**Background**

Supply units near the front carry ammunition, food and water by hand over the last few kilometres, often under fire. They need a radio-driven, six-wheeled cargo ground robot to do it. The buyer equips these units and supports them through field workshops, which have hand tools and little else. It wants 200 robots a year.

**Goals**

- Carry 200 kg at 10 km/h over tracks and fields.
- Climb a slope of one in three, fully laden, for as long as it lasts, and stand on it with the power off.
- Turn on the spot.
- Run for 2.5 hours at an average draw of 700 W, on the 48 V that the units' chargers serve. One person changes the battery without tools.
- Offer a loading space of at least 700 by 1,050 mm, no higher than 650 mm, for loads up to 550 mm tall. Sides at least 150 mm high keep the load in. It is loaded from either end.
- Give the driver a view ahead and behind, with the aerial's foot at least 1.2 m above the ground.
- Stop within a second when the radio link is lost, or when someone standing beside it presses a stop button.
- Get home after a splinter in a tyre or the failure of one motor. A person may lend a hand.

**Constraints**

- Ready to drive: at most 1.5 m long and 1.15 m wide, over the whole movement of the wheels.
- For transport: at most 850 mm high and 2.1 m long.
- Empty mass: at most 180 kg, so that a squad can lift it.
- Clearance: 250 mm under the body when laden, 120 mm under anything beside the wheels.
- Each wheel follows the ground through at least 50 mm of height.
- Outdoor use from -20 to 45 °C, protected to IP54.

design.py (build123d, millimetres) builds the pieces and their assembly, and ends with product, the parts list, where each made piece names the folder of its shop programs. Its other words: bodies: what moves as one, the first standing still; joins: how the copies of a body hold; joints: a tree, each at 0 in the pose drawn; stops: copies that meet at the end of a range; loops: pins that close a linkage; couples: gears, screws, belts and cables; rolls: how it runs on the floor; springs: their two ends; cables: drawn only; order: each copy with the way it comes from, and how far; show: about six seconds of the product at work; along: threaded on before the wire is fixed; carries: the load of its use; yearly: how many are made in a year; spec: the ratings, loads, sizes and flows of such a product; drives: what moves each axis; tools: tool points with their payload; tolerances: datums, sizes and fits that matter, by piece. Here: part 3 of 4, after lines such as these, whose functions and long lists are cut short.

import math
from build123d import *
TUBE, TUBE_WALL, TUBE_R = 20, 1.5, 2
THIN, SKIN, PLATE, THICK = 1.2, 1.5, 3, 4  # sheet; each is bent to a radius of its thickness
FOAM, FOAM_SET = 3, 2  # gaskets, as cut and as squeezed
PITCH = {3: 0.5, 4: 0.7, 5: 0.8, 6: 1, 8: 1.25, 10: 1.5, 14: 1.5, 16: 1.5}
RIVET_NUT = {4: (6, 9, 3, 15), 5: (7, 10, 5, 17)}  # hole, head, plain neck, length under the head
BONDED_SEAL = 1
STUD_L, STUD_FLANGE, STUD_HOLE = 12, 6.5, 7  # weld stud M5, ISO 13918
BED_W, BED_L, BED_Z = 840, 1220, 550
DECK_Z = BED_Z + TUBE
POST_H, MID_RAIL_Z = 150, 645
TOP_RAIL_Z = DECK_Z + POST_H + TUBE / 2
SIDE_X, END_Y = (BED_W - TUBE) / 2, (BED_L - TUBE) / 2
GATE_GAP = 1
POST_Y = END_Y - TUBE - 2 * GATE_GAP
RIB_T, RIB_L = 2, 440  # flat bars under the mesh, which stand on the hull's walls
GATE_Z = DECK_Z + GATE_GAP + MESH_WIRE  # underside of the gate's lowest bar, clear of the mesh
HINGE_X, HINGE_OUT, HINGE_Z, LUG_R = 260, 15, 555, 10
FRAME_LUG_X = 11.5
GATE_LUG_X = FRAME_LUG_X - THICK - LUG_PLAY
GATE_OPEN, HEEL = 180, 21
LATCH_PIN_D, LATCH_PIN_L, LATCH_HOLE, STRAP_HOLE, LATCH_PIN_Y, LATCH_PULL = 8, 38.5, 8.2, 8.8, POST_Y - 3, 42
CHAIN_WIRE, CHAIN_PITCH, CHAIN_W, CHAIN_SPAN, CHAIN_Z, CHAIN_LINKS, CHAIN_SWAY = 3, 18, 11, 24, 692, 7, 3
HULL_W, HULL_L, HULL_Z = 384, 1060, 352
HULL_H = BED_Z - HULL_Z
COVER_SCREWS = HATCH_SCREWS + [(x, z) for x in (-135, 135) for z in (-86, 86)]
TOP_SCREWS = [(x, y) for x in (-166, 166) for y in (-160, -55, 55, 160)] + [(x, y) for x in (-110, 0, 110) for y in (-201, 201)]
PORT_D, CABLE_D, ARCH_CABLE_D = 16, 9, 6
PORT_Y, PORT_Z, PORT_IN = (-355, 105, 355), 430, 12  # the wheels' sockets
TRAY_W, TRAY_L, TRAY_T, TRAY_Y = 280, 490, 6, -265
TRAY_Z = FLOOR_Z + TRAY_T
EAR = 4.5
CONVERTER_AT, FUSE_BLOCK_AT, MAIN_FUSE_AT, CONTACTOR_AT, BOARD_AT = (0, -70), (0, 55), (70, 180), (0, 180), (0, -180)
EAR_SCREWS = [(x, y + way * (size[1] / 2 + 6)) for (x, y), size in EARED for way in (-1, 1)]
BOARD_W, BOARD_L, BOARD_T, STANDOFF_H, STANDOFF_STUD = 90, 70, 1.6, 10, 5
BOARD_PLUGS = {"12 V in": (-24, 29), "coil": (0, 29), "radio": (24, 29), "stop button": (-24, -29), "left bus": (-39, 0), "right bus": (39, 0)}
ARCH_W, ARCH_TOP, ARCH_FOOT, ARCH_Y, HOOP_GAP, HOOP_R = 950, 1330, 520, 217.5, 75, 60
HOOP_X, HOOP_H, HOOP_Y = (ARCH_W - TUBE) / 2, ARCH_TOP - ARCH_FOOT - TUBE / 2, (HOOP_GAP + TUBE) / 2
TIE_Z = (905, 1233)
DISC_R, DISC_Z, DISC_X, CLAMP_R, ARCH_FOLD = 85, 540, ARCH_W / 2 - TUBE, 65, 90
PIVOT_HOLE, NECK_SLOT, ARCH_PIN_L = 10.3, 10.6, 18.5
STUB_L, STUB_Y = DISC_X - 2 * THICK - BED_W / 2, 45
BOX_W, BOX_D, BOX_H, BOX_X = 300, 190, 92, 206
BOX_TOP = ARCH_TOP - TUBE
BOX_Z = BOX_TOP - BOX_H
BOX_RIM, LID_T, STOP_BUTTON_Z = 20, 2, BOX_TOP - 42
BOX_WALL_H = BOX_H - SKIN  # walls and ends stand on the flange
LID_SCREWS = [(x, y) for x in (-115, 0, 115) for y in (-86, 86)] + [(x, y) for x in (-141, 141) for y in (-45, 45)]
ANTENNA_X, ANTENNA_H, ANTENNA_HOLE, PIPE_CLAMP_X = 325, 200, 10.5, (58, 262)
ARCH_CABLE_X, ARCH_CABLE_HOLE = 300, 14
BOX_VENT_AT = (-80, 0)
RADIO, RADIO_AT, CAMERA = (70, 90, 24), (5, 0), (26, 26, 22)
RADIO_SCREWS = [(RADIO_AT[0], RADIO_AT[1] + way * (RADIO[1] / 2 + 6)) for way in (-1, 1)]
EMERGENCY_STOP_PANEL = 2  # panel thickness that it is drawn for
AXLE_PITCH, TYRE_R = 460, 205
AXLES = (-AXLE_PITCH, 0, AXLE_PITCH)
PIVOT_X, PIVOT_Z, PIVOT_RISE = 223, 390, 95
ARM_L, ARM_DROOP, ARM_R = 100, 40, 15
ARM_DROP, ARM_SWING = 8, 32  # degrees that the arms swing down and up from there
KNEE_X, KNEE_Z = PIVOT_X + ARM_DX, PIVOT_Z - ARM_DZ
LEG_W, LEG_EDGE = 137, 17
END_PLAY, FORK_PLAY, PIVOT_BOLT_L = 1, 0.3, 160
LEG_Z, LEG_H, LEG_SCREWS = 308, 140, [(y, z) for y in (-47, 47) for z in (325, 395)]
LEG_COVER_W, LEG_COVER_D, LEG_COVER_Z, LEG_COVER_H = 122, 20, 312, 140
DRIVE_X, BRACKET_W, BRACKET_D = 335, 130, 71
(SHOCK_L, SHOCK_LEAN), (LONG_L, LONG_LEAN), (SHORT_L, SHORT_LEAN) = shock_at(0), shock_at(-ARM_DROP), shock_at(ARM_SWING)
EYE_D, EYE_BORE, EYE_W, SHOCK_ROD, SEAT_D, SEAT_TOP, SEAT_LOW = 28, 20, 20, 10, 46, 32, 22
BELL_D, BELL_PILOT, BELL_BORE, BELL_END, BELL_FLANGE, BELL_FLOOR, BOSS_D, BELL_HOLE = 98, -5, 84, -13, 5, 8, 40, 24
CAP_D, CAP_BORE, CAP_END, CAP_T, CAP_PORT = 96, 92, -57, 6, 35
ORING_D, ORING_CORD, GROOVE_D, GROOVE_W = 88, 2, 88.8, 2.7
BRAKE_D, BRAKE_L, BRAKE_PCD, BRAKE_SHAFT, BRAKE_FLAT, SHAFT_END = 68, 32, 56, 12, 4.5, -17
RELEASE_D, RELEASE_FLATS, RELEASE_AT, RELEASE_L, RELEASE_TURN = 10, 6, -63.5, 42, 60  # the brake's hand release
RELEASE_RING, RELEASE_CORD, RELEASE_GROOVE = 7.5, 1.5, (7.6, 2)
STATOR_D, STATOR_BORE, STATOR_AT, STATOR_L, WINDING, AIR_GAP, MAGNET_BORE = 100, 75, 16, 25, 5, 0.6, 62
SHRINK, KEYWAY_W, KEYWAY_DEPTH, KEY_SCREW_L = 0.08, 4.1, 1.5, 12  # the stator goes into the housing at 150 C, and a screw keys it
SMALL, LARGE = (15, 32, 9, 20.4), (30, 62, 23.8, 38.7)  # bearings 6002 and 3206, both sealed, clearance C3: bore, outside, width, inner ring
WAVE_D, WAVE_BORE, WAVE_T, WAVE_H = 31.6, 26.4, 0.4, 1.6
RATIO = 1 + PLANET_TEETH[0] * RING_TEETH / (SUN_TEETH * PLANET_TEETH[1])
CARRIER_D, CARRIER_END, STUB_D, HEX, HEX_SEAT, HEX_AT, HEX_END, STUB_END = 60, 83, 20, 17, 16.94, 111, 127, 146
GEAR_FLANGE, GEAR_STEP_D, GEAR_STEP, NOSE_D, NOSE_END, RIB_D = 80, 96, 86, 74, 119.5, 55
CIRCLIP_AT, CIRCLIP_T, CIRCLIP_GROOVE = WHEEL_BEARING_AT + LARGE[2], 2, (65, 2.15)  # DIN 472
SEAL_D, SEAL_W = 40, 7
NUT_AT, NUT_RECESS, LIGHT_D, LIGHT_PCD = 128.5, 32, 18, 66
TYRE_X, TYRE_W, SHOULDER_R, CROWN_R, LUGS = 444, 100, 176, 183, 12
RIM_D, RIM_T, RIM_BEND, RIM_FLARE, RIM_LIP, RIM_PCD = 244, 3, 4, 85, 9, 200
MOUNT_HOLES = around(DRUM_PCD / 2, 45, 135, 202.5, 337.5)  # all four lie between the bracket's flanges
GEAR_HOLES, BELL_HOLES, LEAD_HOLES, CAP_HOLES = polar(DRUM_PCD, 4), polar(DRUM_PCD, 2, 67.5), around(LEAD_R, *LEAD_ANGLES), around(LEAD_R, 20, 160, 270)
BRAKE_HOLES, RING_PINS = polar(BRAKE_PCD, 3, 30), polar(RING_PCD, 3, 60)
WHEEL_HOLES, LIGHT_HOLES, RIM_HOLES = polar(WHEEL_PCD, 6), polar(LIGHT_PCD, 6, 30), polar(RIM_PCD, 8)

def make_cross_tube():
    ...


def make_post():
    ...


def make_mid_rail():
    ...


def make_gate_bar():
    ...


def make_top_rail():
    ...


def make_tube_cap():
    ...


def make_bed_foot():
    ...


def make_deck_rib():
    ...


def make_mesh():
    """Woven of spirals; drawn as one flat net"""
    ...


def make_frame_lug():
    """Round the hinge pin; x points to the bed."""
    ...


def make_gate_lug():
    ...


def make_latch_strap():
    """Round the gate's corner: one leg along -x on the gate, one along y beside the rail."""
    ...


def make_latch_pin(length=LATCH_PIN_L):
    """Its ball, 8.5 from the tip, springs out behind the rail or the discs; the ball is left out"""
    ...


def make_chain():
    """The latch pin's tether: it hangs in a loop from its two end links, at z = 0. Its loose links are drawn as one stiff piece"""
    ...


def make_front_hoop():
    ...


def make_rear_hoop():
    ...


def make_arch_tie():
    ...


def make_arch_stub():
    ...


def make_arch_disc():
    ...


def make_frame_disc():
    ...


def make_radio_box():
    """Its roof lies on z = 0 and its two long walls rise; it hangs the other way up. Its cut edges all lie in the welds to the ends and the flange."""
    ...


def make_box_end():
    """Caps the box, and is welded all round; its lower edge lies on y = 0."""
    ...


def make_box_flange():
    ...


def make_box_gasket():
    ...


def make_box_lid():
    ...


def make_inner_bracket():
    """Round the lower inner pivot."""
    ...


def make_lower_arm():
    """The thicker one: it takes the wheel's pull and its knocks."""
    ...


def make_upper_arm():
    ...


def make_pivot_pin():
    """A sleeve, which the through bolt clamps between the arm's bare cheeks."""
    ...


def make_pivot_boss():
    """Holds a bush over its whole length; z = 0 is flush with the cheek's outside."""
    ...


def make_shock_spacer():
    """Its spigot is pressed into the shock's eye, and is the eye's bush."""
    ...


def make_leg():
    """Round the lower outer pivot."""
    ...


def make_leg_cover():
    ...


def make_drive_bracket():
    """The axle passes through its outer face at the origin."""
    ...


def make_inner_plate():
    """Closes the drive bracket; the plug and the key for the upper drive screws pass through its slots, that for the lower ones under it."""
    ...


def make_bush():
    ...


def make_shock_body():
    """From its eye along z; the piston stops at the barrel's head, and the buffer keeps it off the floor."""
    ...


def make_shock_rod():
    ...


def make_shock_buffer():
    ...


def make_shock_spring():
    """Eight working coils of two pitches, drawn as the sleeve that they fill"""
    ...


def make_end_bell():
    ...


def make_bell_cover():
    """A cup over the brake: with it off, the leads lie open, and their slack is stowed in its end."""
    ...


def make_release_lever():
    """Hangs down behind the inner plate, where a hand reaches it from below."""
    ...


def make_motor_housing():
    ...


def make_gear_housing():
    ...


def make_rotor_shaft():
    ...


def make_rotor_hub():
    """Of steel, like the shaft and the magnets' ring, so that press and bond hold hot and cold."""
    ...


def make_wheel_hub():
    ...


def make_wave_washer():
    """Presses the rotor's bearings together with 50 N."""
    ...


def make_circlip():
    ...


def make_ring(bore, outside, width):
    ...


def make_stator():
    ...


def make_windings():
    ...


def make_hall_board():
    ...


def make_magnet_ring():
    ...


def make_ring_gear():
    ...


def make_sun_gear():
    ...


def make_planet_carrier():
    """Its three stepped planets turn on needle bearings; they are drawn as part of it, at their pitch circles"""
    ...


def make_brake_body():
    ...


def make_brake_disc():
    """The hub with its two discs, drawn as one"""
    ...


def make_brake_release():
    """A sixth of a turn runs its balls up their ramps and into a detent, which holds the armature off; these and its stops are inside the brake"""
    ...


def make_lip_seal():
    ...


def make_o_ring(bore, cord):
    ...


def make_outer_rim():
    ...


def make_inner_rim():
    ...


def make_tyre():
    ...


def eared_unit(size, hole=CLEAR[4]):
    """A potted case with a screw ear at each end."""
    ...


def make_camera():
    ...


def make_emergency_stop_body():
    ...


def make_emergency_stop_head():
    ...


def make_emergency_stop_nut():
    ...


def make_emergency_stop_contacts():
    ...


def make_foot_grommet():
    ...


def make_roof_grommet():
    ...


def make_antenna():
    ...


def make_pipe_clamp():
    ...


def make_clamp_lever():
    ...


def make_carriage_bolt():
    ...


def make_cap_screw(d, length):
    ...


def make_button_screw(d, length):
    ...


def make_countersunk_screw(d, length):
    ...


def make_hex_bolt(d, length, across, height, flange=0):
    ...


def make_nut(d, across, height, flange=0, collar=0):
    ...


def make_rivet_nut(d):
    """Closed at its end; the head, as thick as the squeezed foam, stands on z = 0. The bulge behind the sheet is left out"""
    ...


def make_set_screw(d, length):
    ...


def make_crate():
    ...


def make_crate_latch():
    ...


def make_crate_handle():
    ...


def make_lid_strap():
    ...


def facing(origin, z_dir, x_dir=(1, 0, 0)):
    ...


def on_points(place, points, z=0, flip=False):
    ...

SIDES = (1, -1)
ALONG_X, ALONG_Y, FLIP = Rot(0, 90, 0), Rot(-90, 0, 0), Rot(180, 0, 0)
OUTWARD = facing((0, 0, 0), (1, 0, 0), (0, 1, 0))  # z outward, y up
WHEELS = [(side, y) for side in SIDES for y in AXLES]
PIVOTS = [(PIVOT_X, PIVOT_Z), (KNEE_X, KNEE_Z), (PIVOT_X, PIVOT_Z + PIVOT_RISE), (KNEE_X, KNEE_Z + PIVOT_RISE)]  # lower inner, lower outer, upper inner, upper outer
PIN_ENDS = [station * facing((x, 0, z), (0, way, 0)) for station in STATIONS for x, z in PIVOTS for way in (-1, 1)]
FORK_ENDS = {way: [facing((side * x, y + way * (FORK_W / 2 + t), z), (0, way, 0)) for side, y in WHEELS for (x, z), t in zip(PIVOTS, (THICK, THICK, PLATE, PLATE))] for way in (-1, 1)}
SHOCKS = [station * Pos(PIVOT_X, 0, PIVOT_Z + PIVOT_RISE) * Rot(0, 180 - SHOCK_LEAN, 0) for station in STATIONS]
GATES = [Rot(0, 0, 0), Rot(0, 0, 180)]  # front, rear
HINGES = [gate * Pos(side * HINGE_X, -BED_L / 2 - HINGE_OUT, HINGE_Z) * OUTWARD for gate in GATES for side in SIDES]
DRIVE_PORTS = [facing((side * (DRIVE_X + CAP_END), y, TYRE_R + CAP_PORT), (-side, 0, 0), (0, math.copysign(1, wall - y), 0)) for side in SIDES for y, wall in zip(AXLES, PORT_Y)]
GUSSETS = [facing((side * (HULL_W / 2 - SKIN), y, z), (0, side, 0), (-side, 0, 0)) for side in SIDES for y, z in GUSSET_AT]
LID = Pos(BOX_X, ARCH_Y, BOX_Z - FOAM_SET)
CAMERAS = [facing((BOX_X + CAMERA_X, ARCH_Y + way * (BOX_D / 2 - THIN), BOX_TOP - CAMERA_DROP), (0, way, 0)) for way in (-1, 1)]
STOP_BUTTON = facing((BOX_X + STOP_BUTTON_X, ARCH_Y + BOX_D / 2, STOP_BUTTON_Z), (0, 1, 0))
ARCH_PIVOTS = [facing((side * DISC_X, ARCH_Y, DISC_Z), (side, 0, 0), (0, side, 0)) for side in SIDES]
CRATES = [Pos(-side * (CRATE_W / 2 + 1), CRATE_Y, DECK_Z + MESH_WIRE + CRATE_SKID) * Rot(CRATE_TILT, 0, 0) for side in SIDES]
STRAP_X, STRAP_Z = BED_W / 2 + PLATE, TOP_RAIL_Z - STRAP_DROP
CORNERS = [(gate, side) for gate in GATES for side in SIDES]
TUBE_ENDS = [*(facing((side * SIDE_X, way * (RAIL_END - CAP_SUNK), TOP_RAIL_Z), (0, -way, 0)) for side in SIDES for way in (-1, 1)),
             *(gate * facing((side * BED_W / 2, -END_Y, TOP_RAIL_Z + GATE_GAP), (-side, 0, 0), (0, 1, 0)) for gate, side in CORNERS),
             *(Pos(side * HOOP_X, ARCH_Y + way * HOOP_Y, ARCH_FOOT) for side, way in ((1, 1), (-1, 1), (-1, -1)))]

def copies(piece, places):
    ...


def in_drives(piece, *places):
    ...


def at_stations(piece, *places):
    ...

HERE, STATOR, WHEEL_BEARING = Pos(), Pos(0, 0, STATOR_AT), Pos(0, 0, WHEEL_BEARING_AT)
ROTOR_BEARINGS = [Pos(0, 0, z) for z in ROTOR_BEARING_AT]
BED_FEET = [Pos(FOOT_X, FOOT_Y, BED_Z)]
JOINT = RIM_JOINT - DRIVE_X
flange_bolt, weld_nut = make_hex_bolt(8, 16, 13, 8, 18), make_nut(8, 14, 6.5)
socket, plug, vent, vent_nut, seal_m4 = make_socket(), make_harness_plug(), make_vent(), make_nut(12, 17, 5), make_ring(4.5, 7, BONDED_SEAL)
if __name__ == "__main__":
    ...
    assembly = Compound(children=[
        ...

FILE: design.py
        *copies(make_tube_cap(), TUBE_ENDS),  # Tube cap
        *copies(make_cross_tube(), [Pos(0, y, BED_Z + TUBE / 2) * ALONG_X for y in (-END_Y, *AXLES, END_Y)] + [gate * Pos(0, -END_Y, z) * ALONG_X for gate in GATES for z in (GATE_Z + TUBE / 2, MID_RAIL_Z + GATE_GAP)]),  # Cross tube
        *copies(make_post(), [Pos(side * SIDE_X, y, DECK_Z + POST_H / 2) for side in SIDES for y in (-POST_Y, 0, POST_Y)] + [gate * Pos(side * SIDE_X, -END_Y, DECK_Z + GATE_GAP + POST_H / 2) for gate, side in CORNERS]),  # Post
        *copies(make_mid_rail(), [Pos(side * SIDE_X, way * POST_Y / 2, MID_RAIL_Z) * ALONG_Y for side in SIDES for way in (-1, 1)]),  # Mid rail
        *copies(make_top_rail(), [Pos(side * SIDE_X, 0, TOP_RAIL_Z) * ALONG_Y for side in SIDES]),  # Top rail
        *copies(make_gate_bar(), [gate * Pos(0, -END_Y, TOP_RAIL_Z + GATE_GAP) * ALONG_X for gate in GATES]),  # Gate bar
        Pos(0, 0, DECK_Z) * make_mesh(),  # Mesh-1
        *copies(make_deck_rib(), [Pos(side * (HULL_W - RIB_T) / 2, way * AXLE_PITCH / 2, BED_Z + TUBE / 2) * ALONG_Y for side in SIDES for way in (-1, 1)]),  # Deck rib
        *at_stations(make_bed_foot(), *BED_FEET),  # Bed foot
        *at_stations(weld_nut, BED_FEET[0] * Pos(0, 0, THICK)),  # Foot nut
        *at_stations(flange_bolt, BED_FEET[0] * Pos(0, 0, -THIN) * FLIP),  # Bed bolt
        *copies(make_frame_lug(), [hinge * Pos(0, 0, way * FRAME_LUG_X) for hinge in HINGES for way in (-1, 1)]),  # Frame lug
        *copies(make_gate_lug(), [hinge * Pos(0, 0, way * GATE_LUG_X) for hinge in HINGES for way in (-1, 1)]),  # Gate lug
        *copies(make_hex_bolt(8, 40, 13, 5.3), [hinge * Pos(0, 0, -FRAME_LUG_X - THICK / 2) * FLIP for hinge in HINGES]),  # Hinge bolt
        *copies(make_nut(8, 13, 6.8, collar=2.4), [hinge * Pos(0, 0, FRAME_LUG_X + THICK / 2) for hinge in HINGES]),  # Hinge nut
        *copies(make_latch_strap(), [gate * Pos(side * STRAP_X, -BED_L / 2, STRAP_Z) * Rot(0, 90 - 90 * side, 0) for gate, side in CORNERS]),  # Latch strap
        *copies(make_latch_pin(), [gate * facing((side * (STRAP_X + PLATE), -LATCH_PIN_Y, STRAP_Z), (side, 0, 0), (0, side, 0)) for gate, side in CORNERS]),  # Latch pin
        *copies(make_chain(), [gate * Pos(side * (BED_W + CHAIN_W) / 2, -(POST_Y + END_Y + CHAIN_SPAN) / 2, CHAIN_Z) * Rot(0, 0, -side * CHAIN_SWAY) * Pos(0, CHAIN_SPAN / 2, 0) for gate, side in CORNERS]),  # Gate chain

        *copies(make_arch_stub(), [Pos(side * (BED_W + STUB_L) / 2, ARCH_Y + way * STUB_Y, BED_Z + TUBE / 2) * ALONG_X for side in SIDES for way in (-1, 1)]),  # Arch stub
        *copies(make_frame_disc(), [Pos(side * (DISC_X - 1.5 * THICK) - THICK / 2, ARCH_Y, DISC_Z) * OUTWARD for side in SIDES]),  # Frame disc
        *copies(make_arch_disc(), [pivot * Pos(0, 0, -THICK) for pivot in ARCH_PIVOTS]),  # Arch disc
        *copies(make_hex_bolt(10, 20, 16, 6.4), ARCH_PIVOTS),  # Arch bolt
        *copies(make_nut(10, 16, 8.4, collar=3), [pivot * Pos(0, 0, -2 * THICK) * FLIP for pivot in ARCH_PIVOTS]),  # Arch nut
        *copies(make_carriage_bolt(), [pivot * Pos(0, -CLAMP_R, -2 * THICK) * FLIP for pivot in ARCH_PIVOTS]),  # Clamp bolt
        *copies(make_clamp_lever(), [pivot * Pos(0, -CLAMP_R, 0) * Rot(0, 0, 90 - 90 * side) for pivot, side in zip(ARCH_PIVOTS, SIDES)]),  # Clamp lever
        *copies(make_latch_pin(ARCH_PIN_L), [pivot * Pos(0, CLAMP_R, 0) for pivot in ARCH_PIVOTS]),  # Arch pin
        Pos(0, ARCH_Y - HOOP_Y, ARCH_FOOT) * make_front_hoop(),  # Front hoop-1
        Pos(0, ARCH_Y + HOOP_Y, ARCH_FOOT) * make_rear_hoop(),  # Rear hoop-1
        *copies(make_arch_tie(), [Pos(side * HOOP_X, ARCH_Y, z) * ALONG_Y for side in SIDES for z in TIE_Z]),  # Arch tie
        Pos(BOX_X, ARCH_Y, BOX_TOP) * FLIP * make_radio_box(),  # Radio box-1
        *copies(make_box_end(), [Pos(BOX_X + side * (BOX_W - SKIN) / 2 - SKIN / 2, ARCH_Y, BOX_TOP - BOX_WALL_H) * OUTWARD for side in SIDES]),  # Box end
        Pos(BOX_X, ARCH_Y, BOX_Z) * make_box_flange(),  # Box flange-1
        *copies(make_rivet_nut(4), on_points(LID, LID_SCREWS, FOAM_SET, True)),  # Box rivet nut
        Pos(BOX_X, ARCH_Y, BOX_Z - FOAM) * make_box_gasket(),  # Box gasket-1
        LID * Pos(0, 0, -LID_T) * make_box_lid(),  # Box lid-1
        LID * Pos(*BOX_VENT_AT, -LID_T) * FLIP * vent,  # Vent-2
        LID * Pos(*BOX_VENT_AT) * vent_nut,  # Vent nut-2
        *copies(make_button_screw(4, 12), on_points(LID, LID_SCREWS, -LID_T, True)),  # Lid screw
        LID * Pos(*RADIO_AT) * eared_unit(RADIO, hole=4),  # Radio-1
        *copies(make_camera(), CAMERAS),  # Camera
        *copies(seal_m4, on_points(LID, RADIO_SCREWS, -LID_T, True)),  # Radio seal
        *copies(make_button_screw(4, 8), on_points(LID, RADIO_SCREWS, -LID_T - BONDED_SEAL, True)),  # Radio screw, thread lock
        STOP_BUTTON * make_emergency_stop_body(),  # Emergency stop button-1
        STOP_BUTTON * make_emergency_stop_head(),  # Button head-1
        STOP_BUTTON * Pos(0, 0, EMERGENCY_STOP_PANEL - THIN) * make_emergency_stop_nut(),  # Button nut-1
        STOP_BUTTON * make_emergency_stop_contacts(),  # Stop contact block-1
        Pos(HOOP_X, ARCH_Y - HOOP_Y, ARCH_FOOT) * make_foot_grommet(),  # Foot grommet-1
        Pos(ARCH_CABLE_X, ARCH_Y - HOOP_Y, BOX_TOP - THIN) * make_roof_grommet(),  # Roof grommet-1
        Pos(ANTENNA_X, ARCH_Y + HOOP_Y, ARCH_TOP) * make_antenna(),  # Antenna-1
        Pos(ANTENNA_X, ARCH_Y + HOOP_Y, BOX_TOP - THIN) * FLIP * make_nut(10, 16, 5),  # Antenna nut-1
        *copies(weld_nut, [Pos(x, ARCH_Y + HOOP_Y, ARCH_TOP) for x in PIPE_CLAMP_X]),  # Hoop nut
        *copies(make_pipe_clamp(), [Pos(x, ARCH_Y + HOOP_Y, ARCH_TOP + 6.5) for x in PIPE_CLAMP_X]),  # Pipe clamp

        *at_stations(make_inner_bracket(), Pos(PIVOT_X, 0, PIVOT_Z)),  # Inner bracket
        *at_stations(make_lower_arm(), Pos(PIVOT_X, 0, PIVOT_Z) * Rot(0, ARM_DROOP, 0) * FLIP),  # Lower arm
        *at_stations(make_upper_arm(), Pos(PIVOT_X, 0, PIVOT_Z + PIVOT_RISE) * Rot(0, ARM_DROOP, 0)),  # Upper arm
        *copies(make_pivot_boss(), [end * Pos(0, 0, LEG_W / 2) for end in PIN_ENDS]),  # Pivot boss
        *at_stations(make_pivot_pin(), *[Pos(x, 0, z) * ALONG_Y for x, z in PIVOTS]),  # Pivot pin
        *copies(make_bush(), [end * Pos(0, 0, LEG_W / 2) for end in PIN_ENDS]),  # Pivot bush
        *copies(make_hex_bolt(8, PIVOT_BOLT_L, 13, 8, 18), FORK_ENDS[-1]),  # Pivot bolt
        *copies(make_nut(8, 13, 8, 18, 1.4), FORK_ENDS[1]),  # Pivot nut
        *at_stations(make_shock_spacer(), *[facing((x, way * EYE_W / 2, z), (0, way, 0)) for x, z in PIVOTS[1:3] for way in (-1, 1)]),  # Shock spacer
        *copies(make_shock_body(), SHOCKS),  # Shock body
        *copies(make_shock_rod(), SHOCKS),  # Shock rod
        *copies(make_shock_buffer(), SHOCKS),  # Shock buffer
        *copies(make_shock_spring(), [shock * Pos(0, 0, SEAT_TOP) for shock in SHOCKS]),  # Shock spring
        *at_stations(make_leg(), Pos(KNEE_X, 0, KNEE_Z)),  # Leg
        *at_stations(make_leg_cover(), Pos(DRIVE_X + PLATE, 0, LEG_COVER_Z)),  # Leg cover
        *at_stations(weld_nut, *on_points(OUTWARD, LEG_SCREWS, DRIVE_X + PLATE)),  # Leg nut
        *at_stations(flange_bolt, *on_points(OUTWARD, LEG_SCREWS, DRIVE_X - THICK, True)),  # Leg bolt
        *at_stations(make_drive_bracket(), Pos(DRIVE_X, 0, TYRE_R)),  # Drive bracket
        *in_drives(make_inner_plate(), Pos(0, 0, -BRACKET_D - THIN)),  # Inner plate

        *in_drives(make_end_bell()),  # End bell
        *in_drives(make_bell_cover()),  # Bell cover
        *in_drives(make_o_ring(ORING_D, ORING_CORD), Pos(0, 0, (BELL_END + BELL_PILOT) / 2)),  # Cover seal
        *copies(socket, DRIVE_PORTS),  # Drive socket
        *copies(plug, DRIVE_PORTS),  # Drive plug
        *in_drives(seal_m4, *on_points(HERE, CAP_HOLES, CAP_END, True)),  # Bell cover washer
        *in_drives(make_cap_screw(4, 65), *on_points(HERE, CAP_HOLES, CAP_END - BONDED_SEAL, True)),  # Bell cover screw
        *in_drives(make_brake_body()),  # Brake body
        *in_drives(make_brake_disc()),  # Brake disc
        *in_drives(make_brake_release()),  # Brake release
        *in_drives(make_o_ring(RELEASE_RING, RELEASE_CORD), Pos(0, 0, CAP_END + CAP_T / 2)),  # Release seal
        *in_drives(make_release_lever(), Pos(0, 0, RELEASE_AT - PLATE)),  # Release lever
        *in_drives(make_button_screw(4, 6), Pos(0, 0, RELEASE_AT - PLATE) * FLIP),  # Release screw
        *in_drives(make_cap_screw(3, 40), *on_points(HERE, BRAKE_HOLES, -BRAKE_L, True)),  # Brake screw
        *in_drives(make_countersunk_screw(4, 12), *on_points(HERE, BELL_HOLES, 0, True)),  # Bell screw
        *in_drives(make_cap_screw(6, 20), *on_points(HERE, MOUNT_HOLES, -THICK, True)),  # Drive screw
        *in_drives(make_motor_housing()),  # Motor housing
        *in_drives(make_stator(), STATOR),  # Motor stator
        *in_drives(make_set_screw(4, KEY_SCREW_L), facing((0, KEYWAY_DEPTH - STATOR_D / 2 - KEY_SCREW_L, STATOR_AT + STATOR_L / 2), (0, -1, 0))),  # Key screw
        *in_drives(make_windings(), STATOR),  # Motor windings
        *in_drives(make_hall_board(), STATOR),  # Hall sensor board
        *in_drives(make_magnet_ring(), STATOR),  # Motor rotor
        *in_drives(make_rotor_hub()),  # Rotor hub
        *in_drives(make_rotor_shaft()),  # Rotor shaft
        *in_drives(make_ring(SMALL[0], SMALL[3], SMALL[2]), *ROTOR_BEARINGS),  # Rotor bearing inner ring
        *in_drives(make_ring(SMALL[3] + 0.5, SMALL[1], SMALL[2]), *ROTOR_BEARINGS),  # Rotor bearing outer ring
        *in_drives(make_wave_washer(), ROTOR_BEARINGS[0] * Pos(0, 0, -WAVE_H)),  # Wave washer
        *in_drives(make_sun_gear()),  # Sun gear
        *in_drives(make_ring_gear()),  # Ring gear
        *in_drives(make_planet_carrier()),  # Planet carrier
        *in_drives(make_gear_housing()),  # Gear housing

        *in_drives(make_cap_screw(6, 20), *on_points(HERE, GEAR_HOLES, GEAR_FLANGE)),  # Gear screw
        *in_drives(make_ring(LARGE[0], LARGE[3], LARGE[2]), WHEEL_BEARING),  # Wheel bearing inner ring
        *in_drives(make_ring(LARGE[3] + 0.5, LARGE[1], LARGE[2]), WHEEL_BEARING),  # Wheel bearing outer ring
        *in_drives(make_circlip(), Pos(0, 0, CIRCLIP_AT)),  # Bearing circlip
        *in_drives(make_lip_seal(), Pos(0, 0, NOSE_END - SEAL_W)),  # Hub seal
        *in_drives(make_wheel_hub()),  # Wheel hub
        *in_drives(make_nut(14, 21, 14, 29.9), Pos(0, 0, NUT_AT)),  # Hub nut
        *in_drives(make_inner_rim(), Pos(0, 0, JOINT) * FLIP),  # Inner rim
        *in_drives(make_outer_rim(), Pos(0, 0, JOINT)),  # Outer rim
        *in_drives(flange_bolt, *on_points(HERE, RIM_HOLES, JOINT + RIM_T)),  # Rim bolt
        *in_drives(make_nut(8, 13, 8, 18), *on_points(HERE, RIM_HOLES, JOINT - RIM_T, True)),  # Rim nut
        *in_drives(flange_bolt, *on_points(HERE, WHEEL_HOLES, JOINT + RIM_T)),  # Wheel bolt
        *copies(make_tyre(), [Pos(side * TYRE_X, y, TYRE_R) * OUTWARD for side, y in WHEELS]),  # Tyre

        *copies(make_crate(), CRATES),  # Crate
        *copies(make_crate_latch(), CRATES),  # Crate latch
        *copies(make_crate_handle(), CRATES),  # Crate handle
        *copies(make_lid_strap(), CRATES),  # Crate strap
    ])


# The product
GREEN, BLACK, STEEL, STRONG_STEEL = "#66864f paint", "black paint", "mild steel S235", "structural steel S355"


def made(material, finish, *names):
    return {name: {"folder": name.lower().replace(" ", "_"), "material": material, "finish": finish} for name in names}


def bought(what, material, finish, grams, *threads, **more):
    return {"bought": what, "material": material, "finish": finish, "grams": grams, **({"threads": list(threads)} if threads else {}), **more}


def thread(male, d, start, end, at=(0, 0), pitch=None):
    return {"male": male, "d": d, "pitch": pitch or PITCH[d], "from": [*at, start], "to": [*at, end]}


def flange_bolt_m8(finish="zinc steel"):
    return bought("serrated hex flange bolt M8 x 16, class 10.9, DIN 6921, with thread lock patch", "steel", finish, 16, thread(True, 8, -2.5, -16))


def weld_nut_m8():
    return bought("hexagon weld nut M8, DIN 929", STEEL, GREEN, 5, thread(False, 8, 0, 6.5))


def rivet_nut(d, grams):
    _, _, neck, length = RIVET_NUT[d]
    return bought(f"blind rivet nut M{d}, closed end, sealed spacer head 2 mm", "steel", "zinc steel", grams, thread(False, d, -neck, 2 - length))


def panel_nut(d, height, pitch=1.5):
    return bought(f"panel nut M{d} x {pitch}", "PA6", "black plastic", 3, thread(False, d, 0, height, pitch=pitch))


MOTOR = "frameless brushless motor 100 x 25, bore 62, with keyway, 48 V, 3.8 N m, 11 N m peak, 2000 rpm, Hall sensor encoder, thermistor"
GEARS = "planetary reducer set 14:1, stepped planets, module 0.8, teeth 15/45/18/78, case-hardened steel, floating sun with hexagon 8, output with hexagon 17 and M14, 130 N m"
BRAKE = "spring-applied two-disc brake 8 N m, 48 V 14 W, bore 12, 68 x 32, with friction flange and rotary hand release"
SHOCK = "shock absorber 182 mm between eyes, stroke 35 and 8 more on its polyurethane bump stop, with progressive spring 5.5 x 42, 25 to 45 N/mm, preload 100 N"
WHEEL_BEARING_NAME = "double-row angular contact ball bearing 3206 2RS C3, 30 x 62 x 23.8"
CONNECTOR = "blind-mate battery connector, two poles, 175 A, and four signal contacts"
ISOLATOR = "battery isolator switch 48 V 200 A with key, IP66"
BUTTON = "emergency stop button 22 mm, 40 mm head, twist release, 2 NC"
HYBRID = "keyed push-pull connector with swivelling elbow plug, panel thread M16 with O-ring, 3 power contacts of 35 A and 8 for signals, crimped, IP67"
CRATE = "wooden ammunition crate with latch and webbing handles"
PIECES = {
    **made(STEEL, GREEN, "Hull tub", "Hull top", "End frame", "Bearer", "Battery channel", "Battery guide", "Catch lug", "Battery stop", "Side tube", "Cross tube", "Post", "Mid rail", "Top rail", "Gate bar", "Tube cap", "Bed cap", "Bed foot", "Deck rib",
           "Frame lug", "Gate lug", "Latch strap", "Arch stub", "Frame disc", "Arch disc", "Front hoop", "Rear hoop", "Arch tie", "Radio box", "Box end", "Box flange", "Pivot boss", "Leg cover", "Inner plate"),
    **made(STRONG_STEEL, GREEN, "Battery catch", "Inner bracket", "Lower arm", "Upper arm", "Leg"),
    **made(STRONG_STEEL, BLACK, "Drive bracket"),
    **made(STEEL, "zinc steel", "Release lever"),
    **made("acetal (POM)", "black plastic", "Shock spacer"),
    **made("alloy steel 42CrMo4", "chrome", "Pivot pin"),
    **made("steel C45", "zinc steel", "Wheel hub"),
    **made("steel C45", "steel", "Rotor shaft", "Rotor hub"),
    **made("aluminium 6061-T6", "grey anodised aluminium", "End bell", "Bell cover", "Motor housing"),
    **made("aluminium 6061-T6", "black anodised aluminium", "Gear housing"),
    **made("aluminium 5052-H32", "aluminium", "Heat plate"),
    **made("aluminium 5052-H32", GREEN, "Front cover", "Battery hatch", "Top lid", "Box lid"),
    **made("aluminium 5052-H32", BLACK, "Inner rim", "Outer rim"),
    **made("foam", "black foam", "Hull gasket", "Top gasket", "Box gasket"),
    **made("rubber EPDM", "black rubber", "Battery pad"),
    **made("FR4", "green", "Control board"),
    **made(STEEL, GREEN, "Hull gusset"),
    **{name: {"bought": size, "finish": "zinc steel"} for name, size in {
        "Cover screw": "ISO7380 M5x16", "Top screw": "ISO7380 M4x12", "Tray stud": "STUD M5x15", "Socket screw": "ISO7380 M4x16", "Ear screw": "ISO7380 M4x10", "Radio screw, thread lock": "ISO7380 M4x8", "Lid screw": "ISO7380 M4x12", "Board screw": "ISO7380 M3x6",
        "Hinge bolt": "ISO4017 M8x40", "Hinge nut": "ISO7040 M8", "Arch bolt": "ISO4017 M10x20", "Arch nut": "ISO7040 M10", "Antenna nut": "ISO4035 M10",
        "Bell cover screw": "ISO4762 M4x65", "Brake screw": "ISO4762 M3x40", "Bell screw": "ISO10642 M4x12", "Drive screw": "ISO4762 M6x20", "Gear screw": "ISO4762 M6x20", "Key screw": "ISO4026 M4x12", "Release screw": "ISO7380 M4x6"}.items()},
    **{name: {"bought": size} for name, size in {
        "Rotor bearing inner ring": "BEARING 6002", "Rotor bearing outer ring": "BEARING 6002", "Cover seal": "ORING 88x2", "Release seal": "ORING 7.5x1.5"}.items()},
    "Wheel bearing inner ring": bought(WHEEL_BEARING_NAME, "bearing steel 100Cr6", "steel", 100), "Wheel bearing outer ring": bought(WHEEL_BEARING_NAME, "bearing steel 100Cr6", "steel", 190),
    "Bearing circlip": bought("bore circlip DIN 472 62 x 2, groove 65 x 2.15", "spring steel", "blackened steel", 12, flexible=True),
    "Wave washer": bought("wave spring washer 31.6 x 26.4 x 0.4, 50 N", "spring steel", "steel", 0.7, flexible=True),
    "Pivot bolt": bought("hex flange bolt M8 x 160, class 10.9, DIN 6921", "steel", "zinc steel", 68, thread(True, 8, 28 - PIVOT_BOLT_L, -PIVOT_BOLT_L)),
    "Pivot nut": bought("flange lock nut M8, class 10, DIN 6926", "steel", "zinc steel", 8, thread(False, 8, 0, 8)),
    "Bed bolt": flange_bolt_m8(), "Leg bolt": flange_bolt_m8(), "Rim bolt": flange_bolt_m8("blackened steel"), "Wheel bolt": flange_bolt_m8("blackened steel"),
    "Foot nut": weld_nut_m8(), "Leg nut": weld_nut_m8(), "Hoop nut": weld_nut_m8(),
    "Rim nut": bought("serrated flange nut M8, class 10, DIN 6923", "steel", "blackened steel", 8, thread(False, 8, 0, 8)),
    "Hub nut": bought("all-metal flange lock nut M14 x 1.5, class 10, DIN 6927", "steel", "zinc steel", 34, thread(False, 14, 0, 14)),
    "Weld stud": bought("weld stud M5 x 12, ISO 13918 PT, steel 4.8, copper plated", STEEL, "copper", 1.7, thread(True, 5, 2, STUD_L)),
    "Stud nut": bought("serrated flange nut M5, class 8, zinc plated, DIN 6923", "steel", "zinc steel", 2.1, thread(False, 5, 0, 5)),
    "Cable clip": bought("rubber-lined P-clip 6 x 12", "steel", "zinc steel", 5),
    "Socket grommet": bought("anti-vibration collar bush 6 x 12 x 4, collar 16", "rubber EPDM", "black rubber", 0.6), "Socket bush": bought("flanged spacer bush 4.3 x 6 x 8, flange 16", "steel", "zinc steel", 2.3),
    "Wing screw": bought("wing screw M5 x 16, DIN 316", "steel", "zinc steel", 9, thread(True, 5, 0, -16)),
    "Hull rivet nut": rivet_nut(5, 4), "Top rivet nut": rivet_nut(4, 3), "Box rivet nut": rivet_nut(4, 3),
    "Standoff": bought("male-female hexagon standoff M3 x 10 + 5", "brass", "brass", 2, thread(True, 3, 0, -STANDOFF_STUD), thread(False, 3, STANDOFF_H, STANDOFF_H - 7)),
    "Clamp bolt": bought("carriage bolt M10 x 20, DIN 603, class 8.8", "steel", "zinc steel", 26, thread(True, 10, -7, -20)),
    "Clamp lever": bought("clamping lever 78 mm, tapped M10", "zinc", BLACK, 110, thread(False, 10, 0, 15)),
    "Pipe clamp": bought("pipe clamp 20 mm with M8 stud", "aluminium", "aluminium", 35, thread(True, 8, 0, -6)),
    "Latch pin": bought("detent pin 8 x 30 with ring, stainless", "stainless steel 304", "stainless steel", 21),
    "Arch pin": bought("detent pin 8 x 10 with ring, stainless", "stainless steel 304", "stainless steel", 13),
    "Gate chain": bought("welded link chain 3 mm, 15 links", STEEL, GREEN, 50),
    "Mesh": bought("chain-link mesh 50 x 2.5, cut to size", STEEL, GREEN, 1600),
    "Pivot bush": bought("flanged composite bush 16 x 18 x 12, flange 24", "mild steel strip with sintered bronze and PTFE lining", "tin-plated steel", 6.3),
    "Shock body": bought(SHOCK, "aluminium", BLACK, 130), "Shock rod": bought(SHOCK, "steel", "chrome", 110), "Shock spring": bought(SHOCK, "spring steel", "dark grey paint", 210),
    "Shock buffer": bought(SHOCK, "TPU", "black rubber", 7),
    "Motor stator": bought(MOTOR, "laminated silicon steel", "steel", 570), "Motor windings": bought(MOTOR, "copper, potted", "copper", 180),
    "Hall sensor board": bought(MOTOR, "glass-epoxy board", "green", 5), "Motor rotor": bought(MOTOR, "steel ring with neodymium magnets", "nickel", 270),
    "Sun gear": bought(GEARS, "steel", "steel", 14), "Ring gear": bought(GEARS, "steel", "steel", 260), "Planet carrier": bought(GEARS, "steel", "steel", 480, thread(True, 14, HEX_END + 1, STUB_END)),
    "Brake body": bought(BRAKE, STEEL, "zinc steel", 540), "Brake disc": bought(BRAKE, "steel hub with linings", "black linings", 55),
    "Brake release": bought(BRAKE, "steel", "zinc steel", 55, thread(False, 4, RELEASE_AT - PLATE + 0.2, RELEASE_AT - PLATE + 8.2)),
    "Hub seal": bought("rotary shaft seal 40 x 62 x 7, type AS, nbr", "rubber", "black rubber", 26),
    "Tyre": bought("airless chevron tyre 410 x 100, 70 Shore A, for a split rim 244 x 80", "rubber", "#2b2e33 rubber", 3900),
    **dict.fromkeys(("Hull socket", "Drive socket"), bought(HYBRID, "aluminium", "black anodised aluminium", 16, thread(True, PORT_D, 0, -PORT_IN))),
    **dict.fromkeys(("Harness plug", "Drive plug"), bought(HYBRID, "aluminium", "black anodised aluminium", 26)),
    "Socket nut": panel_nut(PORT_D, 5), "Isolator nut": panel_nut(22, 6), "Vent nut": panel_nut(12, 5),
    "Foot grommet": bought("sealing grommet for 20 x 20 x 1.5 tube and 6 mm cable", "rubber EPDM", "black rubber", 3), "Roof grommet": bought("sealing grommet for a 14 mm hole and 6 mm cable", "rubber EPDM", "black rubber", 1),
    **dict.fromkeys(("Radio seal", "Bell cover washer"), bought("bonded seal M4, 4.5 x 7 x 1, nitrile", "steel", "zinc steel", 0.2)),
    "Vent": bought("membrane breather vent M12 x 1.5, IP67", "PA6", "black plastic", 4, thread(True, 12, 0, -9, pitch=1.5)),
    "Battery": bought("lithium-ion battery pack 48 V 45 Ah, 150 A, with BMS protection, CAN and thermistor, and a pocket for the catch in its case", "cells in an aluminium case", "dark grey paint", 13000),
    "Battery socket": bought(CONNECTOR, "PC", "grey plastic", 80), "Battery contact": bought(CONNECTOR, "copper", "silver", 18),
    "Main fuse": bought("fuse 150 A 58 V in holder", "PA6-GF30", "black plastic", 90),
    "Isolator": bought(ISOLATOR, "PA6-GF30", "black plastic", 130, thread(True, 22, 8, -0.5, pitch=1.5)), "Isolator key": bought(ISOLATOR, "PA6-GF30", "#c0281e plastic", 8),
    "Isolator gasket": bought("flat gasket 22 x 42 x 1.5", "rubber EPDM", "black rubber", 2),
    "Contactor": bought("sealed DC contactor 200 A with precharge, coil 12 V 0.4 A", "PA6-GF30", "black plastic", 300),
    "Brake relay": bought("DC relay 80 V 10 A, normally open, coil 12 V 0.08 A", "PA6-GF30", "black plastic", 45),
    "Brake chopper": bought("brake chopper 48 V with resistor, clamps at 57 V, 30 A for 10 s, with thermal cut-out", "aluminium", "aluminium", 450),
    "Fuse block": bought("fuse block with seven 30 A fuses, two 5 A fuses and return bar, 58 V", "PA6-GF30", "black plastic", 220),
    "Converter": bought("DC-DC converter 48 V to 12 V, 5 A", "aluminium", "aluminium", 170),
    "Motor controller": bought("brushless motor controller 48 V, 30 A, 60 A peak, CAN, Hall inputs, hard-wired enable, brake output with its own supply input", "aluminium", "black anodised aluminium", 260),
    "Radio": bought("radio modem with video transmitter, 12 V 8 W", "aluminium", "aluminium", 170, *[thread(False, 4, 0, EAR, (0, way * (RADIO[1] / 2 + 6))) for way in (-1, 1)]),
    "Camera": bought("pinhole driving camera 12 V 1 W", "aluminium", "black anodised aluminium", 30),
    "Antenna": bought("omnidirectional antenna 200 mm, stud M10", "PC", "#7f9478 plastic", 160, thread(True, 10, -18, -32)),
    "Emergency stop button": bought(BUTTON, "PA6", "black plastic", 14, thread(True, 22, -13, -0.5, pitch=1.5)), "Button head": bought(BUTTON, "PA6", "#c0281e plastic", 14),
    "Button nut": bought(BUTTON, "PA6", "grey plastic", 4, thread(False, 22, -8, -2, pitch=1.5)), "Stop contact block": bought(BUTTON, "PA6", "grey plastic", 28),
    "Crate": bought(CRATE, "pine", "pine", 7000, prop=True), "Crate latch": bought(CRATE, "steel", "#a8504a paint", 120, prop=True),
    "Crate handle": bought(CRATE, "polyester", "#66705a plastic", 15, prop=True), "Crate strap": bought(CRATE, "polyester", "#66705a plastic", 8, prop=True),
}


def named(piece, first=1, last=None):
    return [f"{piece}-{n}" for n in range(first, (last or first) + 1)]


def of(k, *pieces, each=1):
    """The copies that belong to wheel, gate or side k."""
    return [name for piece in pieces for name in named(piece, k * each + 1, (k + 1) * each)]


def put(names, way=None, travel=60):
    return {"put": [names] if isinstance(names, str) else names, **({"from": list(way), "travel": travel} if way else {})}


def group(name, *steps):
    return {"group": name, "steps": list(steps)}


def hinge(name, on, moves, at, axis, span=None, **more):
    return {"name": name, "type": "hinge", "on": on, "moves": moves, "at": list(at), "axis": list(axis), **({"range": list(span)} if span else {}), **more}


def spot(place, *point):
    return [round(v, 3) for v in (place * Pos(*point)).position]


def join(kind, first, *others):
    JOINS.extend([first, other, kind] for other in others)


def bearing_seats(d, size, stations, width):
    return {"features": [{"at": [d / 2, 0, z + width / 2], "size": size} for z in stations]}


def run(body, radius, *corners):
    """A cable's way on one body: straight between the corners, with a bend of that radius at each."""
    corners = [Vector(corner) for corner in corners]
    ways = [(b - a).normalized() for a, b in zip(corners, corners[1:])]
    points = [(corners[0], ways[0])]
    for corner, before, after in zip(corners[1:], ways, ways[1:]):
        back = radius * math.tan(math.radians(before.get_angle(after) / 2))
        points += [(corner - before * back, before), (corner + after * back, after)]
    return [[body, [round(v, 2) for v in at], [round(v, 4) for v in way]] for at, way in [*points, (corners[-1], ways[-1])]]


def cable(d, finish, through):
    CABLES.append({"d": d, "finish": finish, "through": through})


def jumper(d, finish, start, end, height, body="frame"):
    """Up from one terminal, across, and down to another."""
    cable(d, finish, run(body, 3.3 * d, start, (*start[:2], height), (*end[:2], height), end))


def terminal(at, size, dx=0, dy=0):
    return (at[0] + dx, TRAY_Y + at[1] + dy, TRAY_Z + size[2])


def board_plug(use):
    return terminal(BOARD_AT, (0, 0, STANDOFF_H + BOARD_T), *BOARD_PLUGS[use])


ABOVE, BELOW, FRONT, REAR, RIGHT, LEFT = (0, 0, 1), (0, 0, -1), (0, -1, 0), (0, 1, 0), (1, 0, 0), (-1, 0, 0)
WHEEL_NAMES = [f"{'right' if side > 0 else 'left'} {axle}" for side in SIDES for axle in ("front", "middle", "rear")]
BODIES, JOINS, JOINTS, LOOPS, STOPS, COUPLES, SPRINGS, WHEEL_DRIVES, CABLES = {"frame": ["Hull tub-1"]}, [], [], [], [], [], [], [], []

# Hull and bed: MIG welded
join("weld", "Hull tub-1", "Hull top-1", *named("End frame", 1, 2), *named("Bearer", 1, 2), *named("Inner bracket", 1, 6), *named("Hull gusset", 1, len(GUSSETS)))  # the gussets on both faces and round their toes
join("weld", "Hull top-1", *named("End frame", 1, 2), *named("Inner bracket", 1, 6))
join("weld", "Bearer-1", "Battery stop-1", *named("Battery channel", 1, 2), "Hull gusset-3", "Hull gusset-7")
join("weld", "Bearer-2", *named("Battery channel", 1, 2), *named("Battery guide", 1, 2))
join("weld", "Battery catch-1", "Battery channel-1", "Catch lug-1")
join("crimp", "Hull top-1", *named("Top rivet nut", 1, 2 * len(TOP_SCREWS)))
join("glue", "Hull top-1", *named("Top gasket", 1, 2))
join("glue", "Battery hatch-1", "Battery pad-1")  # pad and gaskets are self-adhesive
join("press", "Isolator-1", "Isolator key-1")  # the key is held by its bayonet pin, and comes out after a quarter turn to off
join("weld", "Mesh-1", *named("Side tube", 1, 2), *named("Cross tube", 1, 5), *named("Deck rib", 1, 4))
join("weld", "Side tube-1", "Weld stud-1")
join("press", "Hull tub-1", *named("Tray stud", 1, 4))
for k in range(2):
    posts, rails = of(k, "Post", each=3), of(k, "Mid rail", each=2)
    join("weld", f"Side tube-{k + 1}", *named("Cross tube", 1, 5), *posts, *of(k, "Arch stub", "Bed cap", each=2))
    join("weld", f"Top rail-{k + 1}", *posts, *of(k, "Tube cap", each=2))
    join("weld", rails[0], *posts[:2])
    join("weld", rails[1], *posts[1:])
    join("weld", f"Frame disc-{k + 1}", *of(k, "Arch stub", each=2))
    join("weld", f"Cross tube-{1 + 4 * k}", *of(k, "Frame lug", each=4))
    for rib in (f"Deck rib-{k + 1}", f"Deck rib-{k + 3}"):
        join("weld", rib, *named("Cross tube", 2 + k, 3 + k))
    join("crimp", f"End frame-{k + 1}", *of(k, "Hull rivet nut", each=len(COVER_SCREWS)))
    join("glue", f"End frame-{k + 1}", f"Hull gasket-{k + 1}")
    join("rests", f"Crate-{k + 1}", "Mesh-1")
for k in range(6):
    join("weld", f"Bed foot-{k + 1}", f"Cross tube-{2 + k % 3}", f"Foot nut-{k + 1}")

TRAY_UNITS = [*named("Motor controller", 1, 6), "Converter-1", "Fuse block-1", "Main fuse-1", "Contactor-1", "Brake relay-1", "Brake chopper-1"]
ORDER = [
    # Each inner bracket gets its bosses and is reamed on the bench; mandrels in the seats then hold it in the hull's welding jig
    *[group(f"inner bracket {k + 1}", put(f"Inner bracket-{k + 1}"), put(of(k, "Pivot boss", each=8)[0::4], (0, -side, 0), 20), put(of(k, "Pivot boss", each=8)[1::4], (0, side, 0), 20)) for k, (side, _) in enumerate(WHEELS)],
    group("catch", put("Battery catch-1"), put("Catch lug-1", LEFT, 20)),
    group("hull", put("Hull tub-1"), put(named("Tray stud", 1, 4), BELOW, 20), put(named("Bearer", 1, 2), ABOVE, 220), put(named("Hull gusset", 1, len(GUSSETS)), ABOVE, 220),
          put(named("Battery channel", 1, 2), ABOVE, 220), put(named("Battery guide", 1, 2), ABOVE, 220), put("@catch", ABOVE, 220), put("Battery stop-1", ABOVE, 220),
          *[put(f"@inner bracket {k + 1}", (side, 0, 0)) for k, (side, _) in enumerate(WHEELS)], put("Hull top-1", ABOVE), put("End frame-1", FRONT), put("End frame-2", REAR)),
    group("bed", put("Side tube-1"), put(named("Cross tube", 1, 5), ABOVE), put("Side tube-2", LEFT), put(["Bed cap-1", "Bed cap-3"], FRONT), put(["Bed cap-2", "Bed cap-4"], REAR),
          put(named("Bed foot", 1, 6), BELOW), put(named("Foot nut", 1, 6), ABOVE), put("Weld stud-1", BELOW), put(named("Deck rib", 1, 4), ABOVE), put("Mesh-1", ABOVE),
          put(named("Post", 1, 6), ABOVE), put(named("Mid rail", 1, 4), ABOVE, 120), put(named("Top rail", 1, 2), ABOVE), put(["Tube cap-1", "Tube cap-3"], FRONT), put(["Tube cap-2", "Tube cap-4"], REAR),
          put(named("Frame lug", 1, 4), FRONT), put(named("Frame lug", 5, 8), REAR),
          put(named("Arch stub", 1, 2), RIGHT), put(named("Arch stub", 3, 4), LEFT), put("Frame disc-1", RIGHT), put("Frame disc-2", LEFT)),
    group("electrics", put("Heat plate-1"), put(TRAY_UNITS, ABOVE), put(named("Ear screw", 1, len(EAR_SCREWS)), ABOVE), put(named("Standoff", 1, 4), ABOVE), put("Control board-1", ABOVE), put(named("Board screw", 1, 4), ABOVE)),
    put("@hull"), put(of(0, "Hull rivet nut", each=len(COVER_SCREWS)), FRONT, 25), put(of(1, "Hull rivet nut", each=len(COVER_SCREWS)), REAR, 25),
    put(named("Top rivet nut", 1, 2 * len(TOP_SCREWS)), ABOVE, 25),
    put([*named("Hull socket", 1, 3), "Hull socket-7", "Vent-1"], RIGHT), put(named("Hull socket", 4, 6), LEFT),
    # Nuts, isolator and all leads are fitted through the two mouths in the top
    {"put": [*named("Socket nut", 1, 3), "Socket nut-7", "Vent nut-1"], "path": [[-50, 0, 0], [0, 0, HULL_H]]},  # between the battery's catch and the mouth's edge
    {"put": named("Socket nut", 4, 6), "path": [[70, 0, 0], [0, 0, HULL_H]]},
    group("isolator", put("Isolator-1"), put("Isolator gasket-1", RIGHT, 20)), {"put": ["@isolator"], "path": [[-70, 0, 0], [0, 0, HULL_H]]}, put("Isolator nut-1", RIGHT), put("Isolator key-1", RIGHT),
    group("socket", put(["Battery socket-1", *named("Battery contact", 1, 2)]), put(named("Socket grommet", 1, 2), FRONT, 20), put(named("Socket grommet", 3, 4), REAR, 20), put(named("Socket bush", 1, 2), FRONT, 20)),
    {"put": ["@socket"], "path": [[0, -150, 0], [0, 0, HULL_H]]}, {"put": named("Socket screw", 1, 2), "path": [[0, -150, 0], [0, 0, HULL_H]]},
    {"put": ["@electrics"], "path": [[0, 0, 25], [0, -560, 0]]}, put(named("Stud nut", 1, 4), ABOVE, 220),
    put(named("Top gasket", 1, 2), ABOVE, 20), put(named("Top lid", 1, 2), ABOVE, 20), put(named("Top screw", 1, 2 * len(TOP_SCREWS)), ABOVE, 20),
    put("@bed", ABOVE, 150), put(named("Bed bolt", 1, 6), BELOW, 220), put("Cable clip-1", BELOW, 30), put("Stud nut-5", BELOW, 30),
]

# Legs and drives
# The drive's two flange joints are closed with anaerobic sealant, and all screws of the drives go in with thread lock; neither is listed as a join
# The rotor slides in through a sleeve of 0.3 mm plastic shim, which keeps its magnets off the stator, and is drawn out before the end bell goes on
for k, ((side, y), name) in enumerate(zip(WHEELS, WHEEL_NAMES)):
    n, out, inward, swing = k + 1, (side, 0, 0), (-side, 0, 0), (0, -side, 0)
    lower, upper, leg, wheel, rotor, shock, rod, release = (f"{name} {what}" for what in ("lower arm", "upper arm", "leg", "wheel", "rotor", "shock", "shock rod", "brake release"))
    pins, bolts, nuts, spacers = (of(k, piece, each=4) for piece in ("Pivot pin", "Pivot bolt", "Pivot nut", "Shock spacer"))
    bosses, bushes = of(k, "Pivot boss", each=8), of(k, "Pivot bush", each=8)
    rotor_in, rotor_out = (of(k, f"Rotor bearing {ring} ring", each=2) for ring in ("inner", "outer"))
    pivots = [[side * x, y, z] for x, z in PIVOTS]
    axle = [side * TYRE_X, y, TYRE_R]
    along_shock = [b - a for a, b in zip(spot(SHOCKS[k], 0, 0, 0), spot(SHOCKS[k], 0, 0, 100))]
    stator = of(k, "Motor stator", "Motor windings", "Hall sensor board")
    BODIES[lower] = [f"Lower arm-{n}", *pins[:2], *bolts[:2], *nuts[:2]]
    BODIES[upper] = [f"Upper arm-{n}", *pins[2:], *bolts[2:], *nuts[2:]]
    BODIES[leg] = [*of(k, "Leg", "Leg cover", "Drive bracket", "Inner plate", "End bell", "Bell cover", "Cover seal", "Drive socket", "Drive plug", "Brake body", "Motor housing", "Key screw", "Wave washer", "Ring gear", "Gear housing",
                       "Wheel bearing outer ring", "Bearing circlip", "Hub seal"), *stator, *of(k, "Leg nut", "Leg bolt", "Drive screw", "Gear screw", each=4), *of(k, "Brake screw", "Bell cover screw", "Bell cover washer", each=3),
                   *of(k, "Bell screw", each=2), *bosses[2:4], *bosses[6:], *bushes[2:4], *bushes[6:], *rotor_out]
    BODIES[wheel] = [*of(k, "Tyre", "Wheel hub", "Planet carrier", "Hub nut", "Inner rim", "Outer rim", "Wheel bearing inner ring"), *of(k, "Rim bolt", "Rim nut", each=8), *of(k, "Wheel bolt", each=6)]
    BODIES[rotor] = [*of(k, "Rotor shaft", "Rotor hub", "Motor rotor", "Sun gear", "Brake disc"), *rotor_in]
    BODIES[shock], BODIES[rod] = [f"Shock body-{n}", *spacers[2:]], [*of(k, "Shock rod", "Shock buffer"), *spacers[:2]]
    BODIES[release] = of(k, "Brake release", "Release seal", "Release lever", "Release screw")
    JOINTS += [
        hinge(f"{name} suspension", "frame", lower, pivots[0], swing, (-ARM_DROP, ARM_SWING)),
        hinge(f"{name} knee", lower, leg, pivots[1], swing, (-ARM_SWING, ARM_DROP)),
        hinge(upper, "frame", upper, pivots[2], swing, (-ARM_DROP, ARM_SWING)),
        hinge(shock, "frame", shock, pivots[2], swing, [round(lean - SHOCK_LEAN, 2) for lean in (LONG_LEAN, SHORT_LEAN)]),
        {"name": rod, "type": "slide", "on": shock, "moves": rod, "at": pivots[1], "axis": along_shock, "range": [SHORT_L - SHOCK_L, LONG_L - SHOCK_L]},
        hinge(wheel, leg, wheel, axle, RIGHT),
        hinge(rotor, leg, rotor, axle, RIGHT),
        hinge(release, leg, release, axle, out, (0, RELEASE_TURN), holds_by=of(k, "Brake release", "Brake body")),
    ]
    LOOPS += [{"between": [upper, leg], "at": pivots[3], "axis": list(swing)}, {"between": [rod, lower], "at": pivots[1], "axis": list(swing)}]
    STOPS += [{"joint": f"{name} suspension", "at": angle, "between": of(k, piece, "Shock body")} for angle, piece in ((-ARM_DROP, "Shock rod"), (ARM_SWING, "Shock buffer"))]
    SPRINGS.append({"copy": f"Shock spring-{n}", "from": [shock, spot(SHOCKS[k], 0, 0, SEAT_TOP)], "to": [rod, spot(SHOCKS[k], 0, 0, SHOCK_L - SEAT_LOW)]})
    COUPLES.append({"follows": rotor, "drive": wheel, "ratio": RATIO, "between": of(k, "Sun gear", "Planet carrier"), "unit": True})
    WHEEL_DRIVES.append({"joint": wheel, "by": of(k, "Motor stator", "Motor rotor"), "rated": 50, "peak": 115, "speed": 780, "brake": True})  # the controller limits the peak
    join("weld", f"Leg-{n}", f"Leg cover-{n}", *of(k, "Leg nut", each=4), *bosses[2:4], *bosses[6:])  # the cover by three stitches a side, the bosses on the side away from the drive bracket
    join("weld", f"Inner bracket-{n}", *bosses[:2], *bosses[4:6])
    join("weld", f"Drive bracket-{n}", f"Inner plate-{n}")
    for boss, bush in zip(bosses, bushes):
        join("press", boss, bush)
    join("press", f"Shock rod-{n}", *spacers[:2])
    join("press", f"Shock body-{n}", *spacers[2:])
    join("press", f"Motor housing-{n}", f"Motor stator-{n}")
    join("glue", f"Rotor hub-{n}", f"Motor rotor-{n}")
    join("press", f"Rotor shaft-{n}", f"Rotor hub-{n}", *rotor_in)
    join("press", f"Gear housing-{n}", *of(k, "Hub seal", "Wheel bearing outer ring"))
    join("press", f"Wheel hub-{n}", *of(k, "Wheel bearing inner ring", "Planet carrier"))
    join("press", f"Tyre-{n}", f"Inner rim-{n}", f"Outer rim-{n}")
    ORDER += [
        group(f"rotor {n}", put(f"Rotor shaft-{n}"), put(f"Rotor hub-{n}", inward, 80), put(f"Motor rotor-{n}", out), put([rotor_in[0], rotor_out[0]], inward), put([rotor_in[1], rotor_out[1]], out)),
        # The press bears on the wheel bearing's outer ring; then its inner ring stands on a sleeve while the hub is pressed in
        group(f"gear head {n}", put(f"Gear housing-{n}"), put(of(k, "Wheel bearing inner ring", "Wheel bearing outer ring"), out), put(f"Bearing circlip-{n}", out, 20), put(f"Hub seal-{n}", out),
              put(f"Wheel hub-{n}", out), put(f"Ring gear-{n}", inward), put(f"Planet carrier-{n}", inward, 90), put(f"Hub nut-{n}", out)),
        group(f"cover {n}", put(f"Bell cover-{n}"), put(f"Drive socket-{n}", inward)),
        group(f"drive {n}", put(f"Motor housing-{n}"), put(stator, inward), put(f"Key screw-{n}", BELOW, 20), put(f"@rotor {n}", inward, 90), put(f"Wave washer-{n}", inward), put(f"End bell-{n}", inward), put(of(k, "Bell screw", each=2), inward),
              put(of(k, "Brake body", "Brake disc", "Brake release"), inward), put(of(k, "Brake screw", each=3), inward), put(f"Release seal-{n}", inward, 20), put(f"Cover seal-{n}", inward, 70), put(f"@cover {n}", inward, 70),
              put(of(k, "Bell cover washer", each=3), inward), put(of(k, "Bell cover screw", each=3), inward, 70), put(f"Release lever-{n}", inward, 20), put(f"Release screw-{n}", inward, 20),
              put(f"Sun gear-{n}", out), put(f"@gear head {n}", out), put(of(k, "Gear screw", each=4), out, 35)),
        group(f"bracket {n}", put(f"Drive bracket-{n}"), put(f"Inner plate-{n}", inward)),
        group(f"leg {n}", put(f"Leg-{n}"), put(bosses[2::4], (0, -side, 0), 20), put(bosses[3::4], (0, side, 0), 20), put(of(k, "Leg nut", each=4), out), put(f"Leg cover-{n}", out),
              put(bushes[2::4], (0, -side, 0), 20), put(bushes[3::4], (0, side, 0), 20),
              put(f"@bracket {n}", BELOW, 120), put(of(k, "Leg bolt", each=4), inward), put(f"@drive {n}", out, 90), put(of(k, "Drive screw", each=4), inward, 100)),
        group(f"shock {n}", put(of(k, "Shock body", "Shock rod", "Shock buffer", "Shock spring")), put(spacers[0::2], (0, -side, 0), 20), put(spacers[1::2], (0, side, 0), 20)),
        group(f"wheel {n}", put(f"Tyre-{n}"), put(f"Inner rim-{n}", inward, 100), put(f"Outer rim-{n}", out), put(of(k, "Rim bolt", each=8), out), put(of(k, "Rim nut", each=8), inward, 100)),
        put(bushes[0::4], (0, -side, 0), 20), put(bushes[1::4], (0, side, 0), 20),
        put(f"@shock {n}", out, 100), put(pins[0::2], FRONT, 150),
        put(f"@leg {n}", out, 200), put(pins[1::2], FRONT, 150),
        {"put": [f"Lower arm-{n}"], "path": [[-side * 12, 0, -25], [0, 0, -220]]}, {"put": [f"Upper arm-{n}"], "path": [[side * 25, 0, 40], [side * 220, 0, 0]]},
        put(bolts, FRONT, PIVOT_BOLT_L + 10), put(nuts, REAR, 20),
        put(f"Harness plug-{n}", out, 30), put(f"Drive plug-{n}", inward, 30), put(f"@wheel {n}", out, 120), put(of(k, "Wheel bolt", each=6), out),
    ]

# Gates
for k, name in enumerate(("front gate", "rear gate")):
    way, posts, bars = 2 * k - 1, of(3 + k, "Post", each=2), named("Cross tube", 6 + 2 * k, 7 + 2 * k)
    straps, lugs, caps = of(k, "Latch strap", each=2), of(k, "Gate lug", each=4), of(2 + k, "Tube cap", each=2)
    pins = [f"{name} {'right' if way * side < 0 else 'left'} pin" for side in SIDES]
    BODIES[name] = [f"Gate bar-{k + 1}", *posts, *bars, *straps, *lugs, *caps, *of(k, "Gate chain", each=2)]
    join("weld", f"Gate bar-{k + 1}", *posts, *straps, *caps)
    join("weld", bars[0], *posts, *lugs)
    join("weld", bars[1], *posts)
    JOINTS.append(hinge(name, "frame", name, (HINGE_X, way * (BED_L / 2 + HINGE_OUT), HINGE_Z), (-way, 0, 0), (0, GATE_OPEN), after=dict.fromkeys(pins, LATCH_PULL), holds_by="hand"))
    STOPS += [{"joint": name, "at": 0, "between": [f"Gate bar-{k + 1}", "Top rail-1"]}, {"joint": name, "at": GATE_OPEN, "between": [lugs[0], f"Cross tube-{1 + 4 * k}"]}]
    ORDER += [group(name, put(bars[0]), put(posts, ABOVE), put(bars[1], ABOVE, 120), put(f"Gate bar-{k + 1}", ABOVE), put(caps[0], (-way, 0, 0)), put(caps[1], (way, 0, 0)),
                    put(lugs, (0, way, 0)), put(straps, (0, way, 0), 130), put(of(k, "Gate chain", each=2), (0, -way, 0))),
              put(f"@{name}", (0, way, 0), 130), put(of(k, "Hinge bolt", each=2), (way, 0, 0)), put(of(k, "Hinge nut", each=2), (-way, 0, 0), 20)]
    for j, (side, body) in enumerate(zip(SIDES, pins)):
        pin, out = f"Latch pin-{2 * k + j + 1}", (-way * side, 0, 0)
        BODIES[body] = [pin]
        JOINTS.append({"name": body, "type": "slide", "on": "frame", "moves": body, "at": [out[0] * SIDE_X, way * LATCH_PIN_Y, STRAP_Z], "axis": list(out), "range": [0, LATCH_PULL], "comes_out": True})
        join("weld", f"Gate chain-{2 * k + j + 1}", posts[j])  # by its first link; the last hangs on the pin's ring, which is not listed as a join
        ORDER.append(put(pin, out))

# Arch
HOOPS, BUTTON_PARTS = ["Front hoop-1", "Rear hoop-1"], ["Emergency stop button-1", "Button head-1"]
BODIES["arch"] = [*HOOPS, *named("Arch tie", 1, 4), *of(0, "Arch disc", "Arch bolt", "Arch nut", "Clamp bolt", "Clamp lever", "Camera", "Hoop nut", "Pipe clamp", each=2), *of(0, "Lid screw", "Box rivet nut", each=len(LID_SCREWS)),
                  *named("Tube cap", 9, 11), "Vent-2", "Vent nut-2", *of(0, "Box end", "Radio screw, thread lock", "Radio seal", each=2),
                  *of(0, "Radio box", "Box flange", "Box gasket", "Box lid", "Radio", "Emergency stop button", "Button nut", "Stop contact block", "Antenna", "Antenna nut", "Foot grommet", "Roof grommet")]
for part in HOOPS:
    join("weld", part, *named("Arch tie", 1, 4), *named("Arch disc", 1, 2), "Radio box-1")
join("weld", "Rear hoop-1", *named("Hoop nut", 1, 2), *named("Tube cap", 9, 10))
join("weld", "Front hoop-1", "Tube cap-11")
for part in ("Radio box-1", "Box flange-1"):
    join("weld", part, *named("Box end", 1, 2))
join("weld", "Radio box-1", "Box flange-1")
join("crimp", "Box flange-1", *named("Box rivet nut", 1, len(LID_SCREWS)))
join("glue", "Box flange-1", "Box gasket-1")
join("glue", "Radio box-1", *named("Camera", 1, 2))  # the bond seals the pinhole
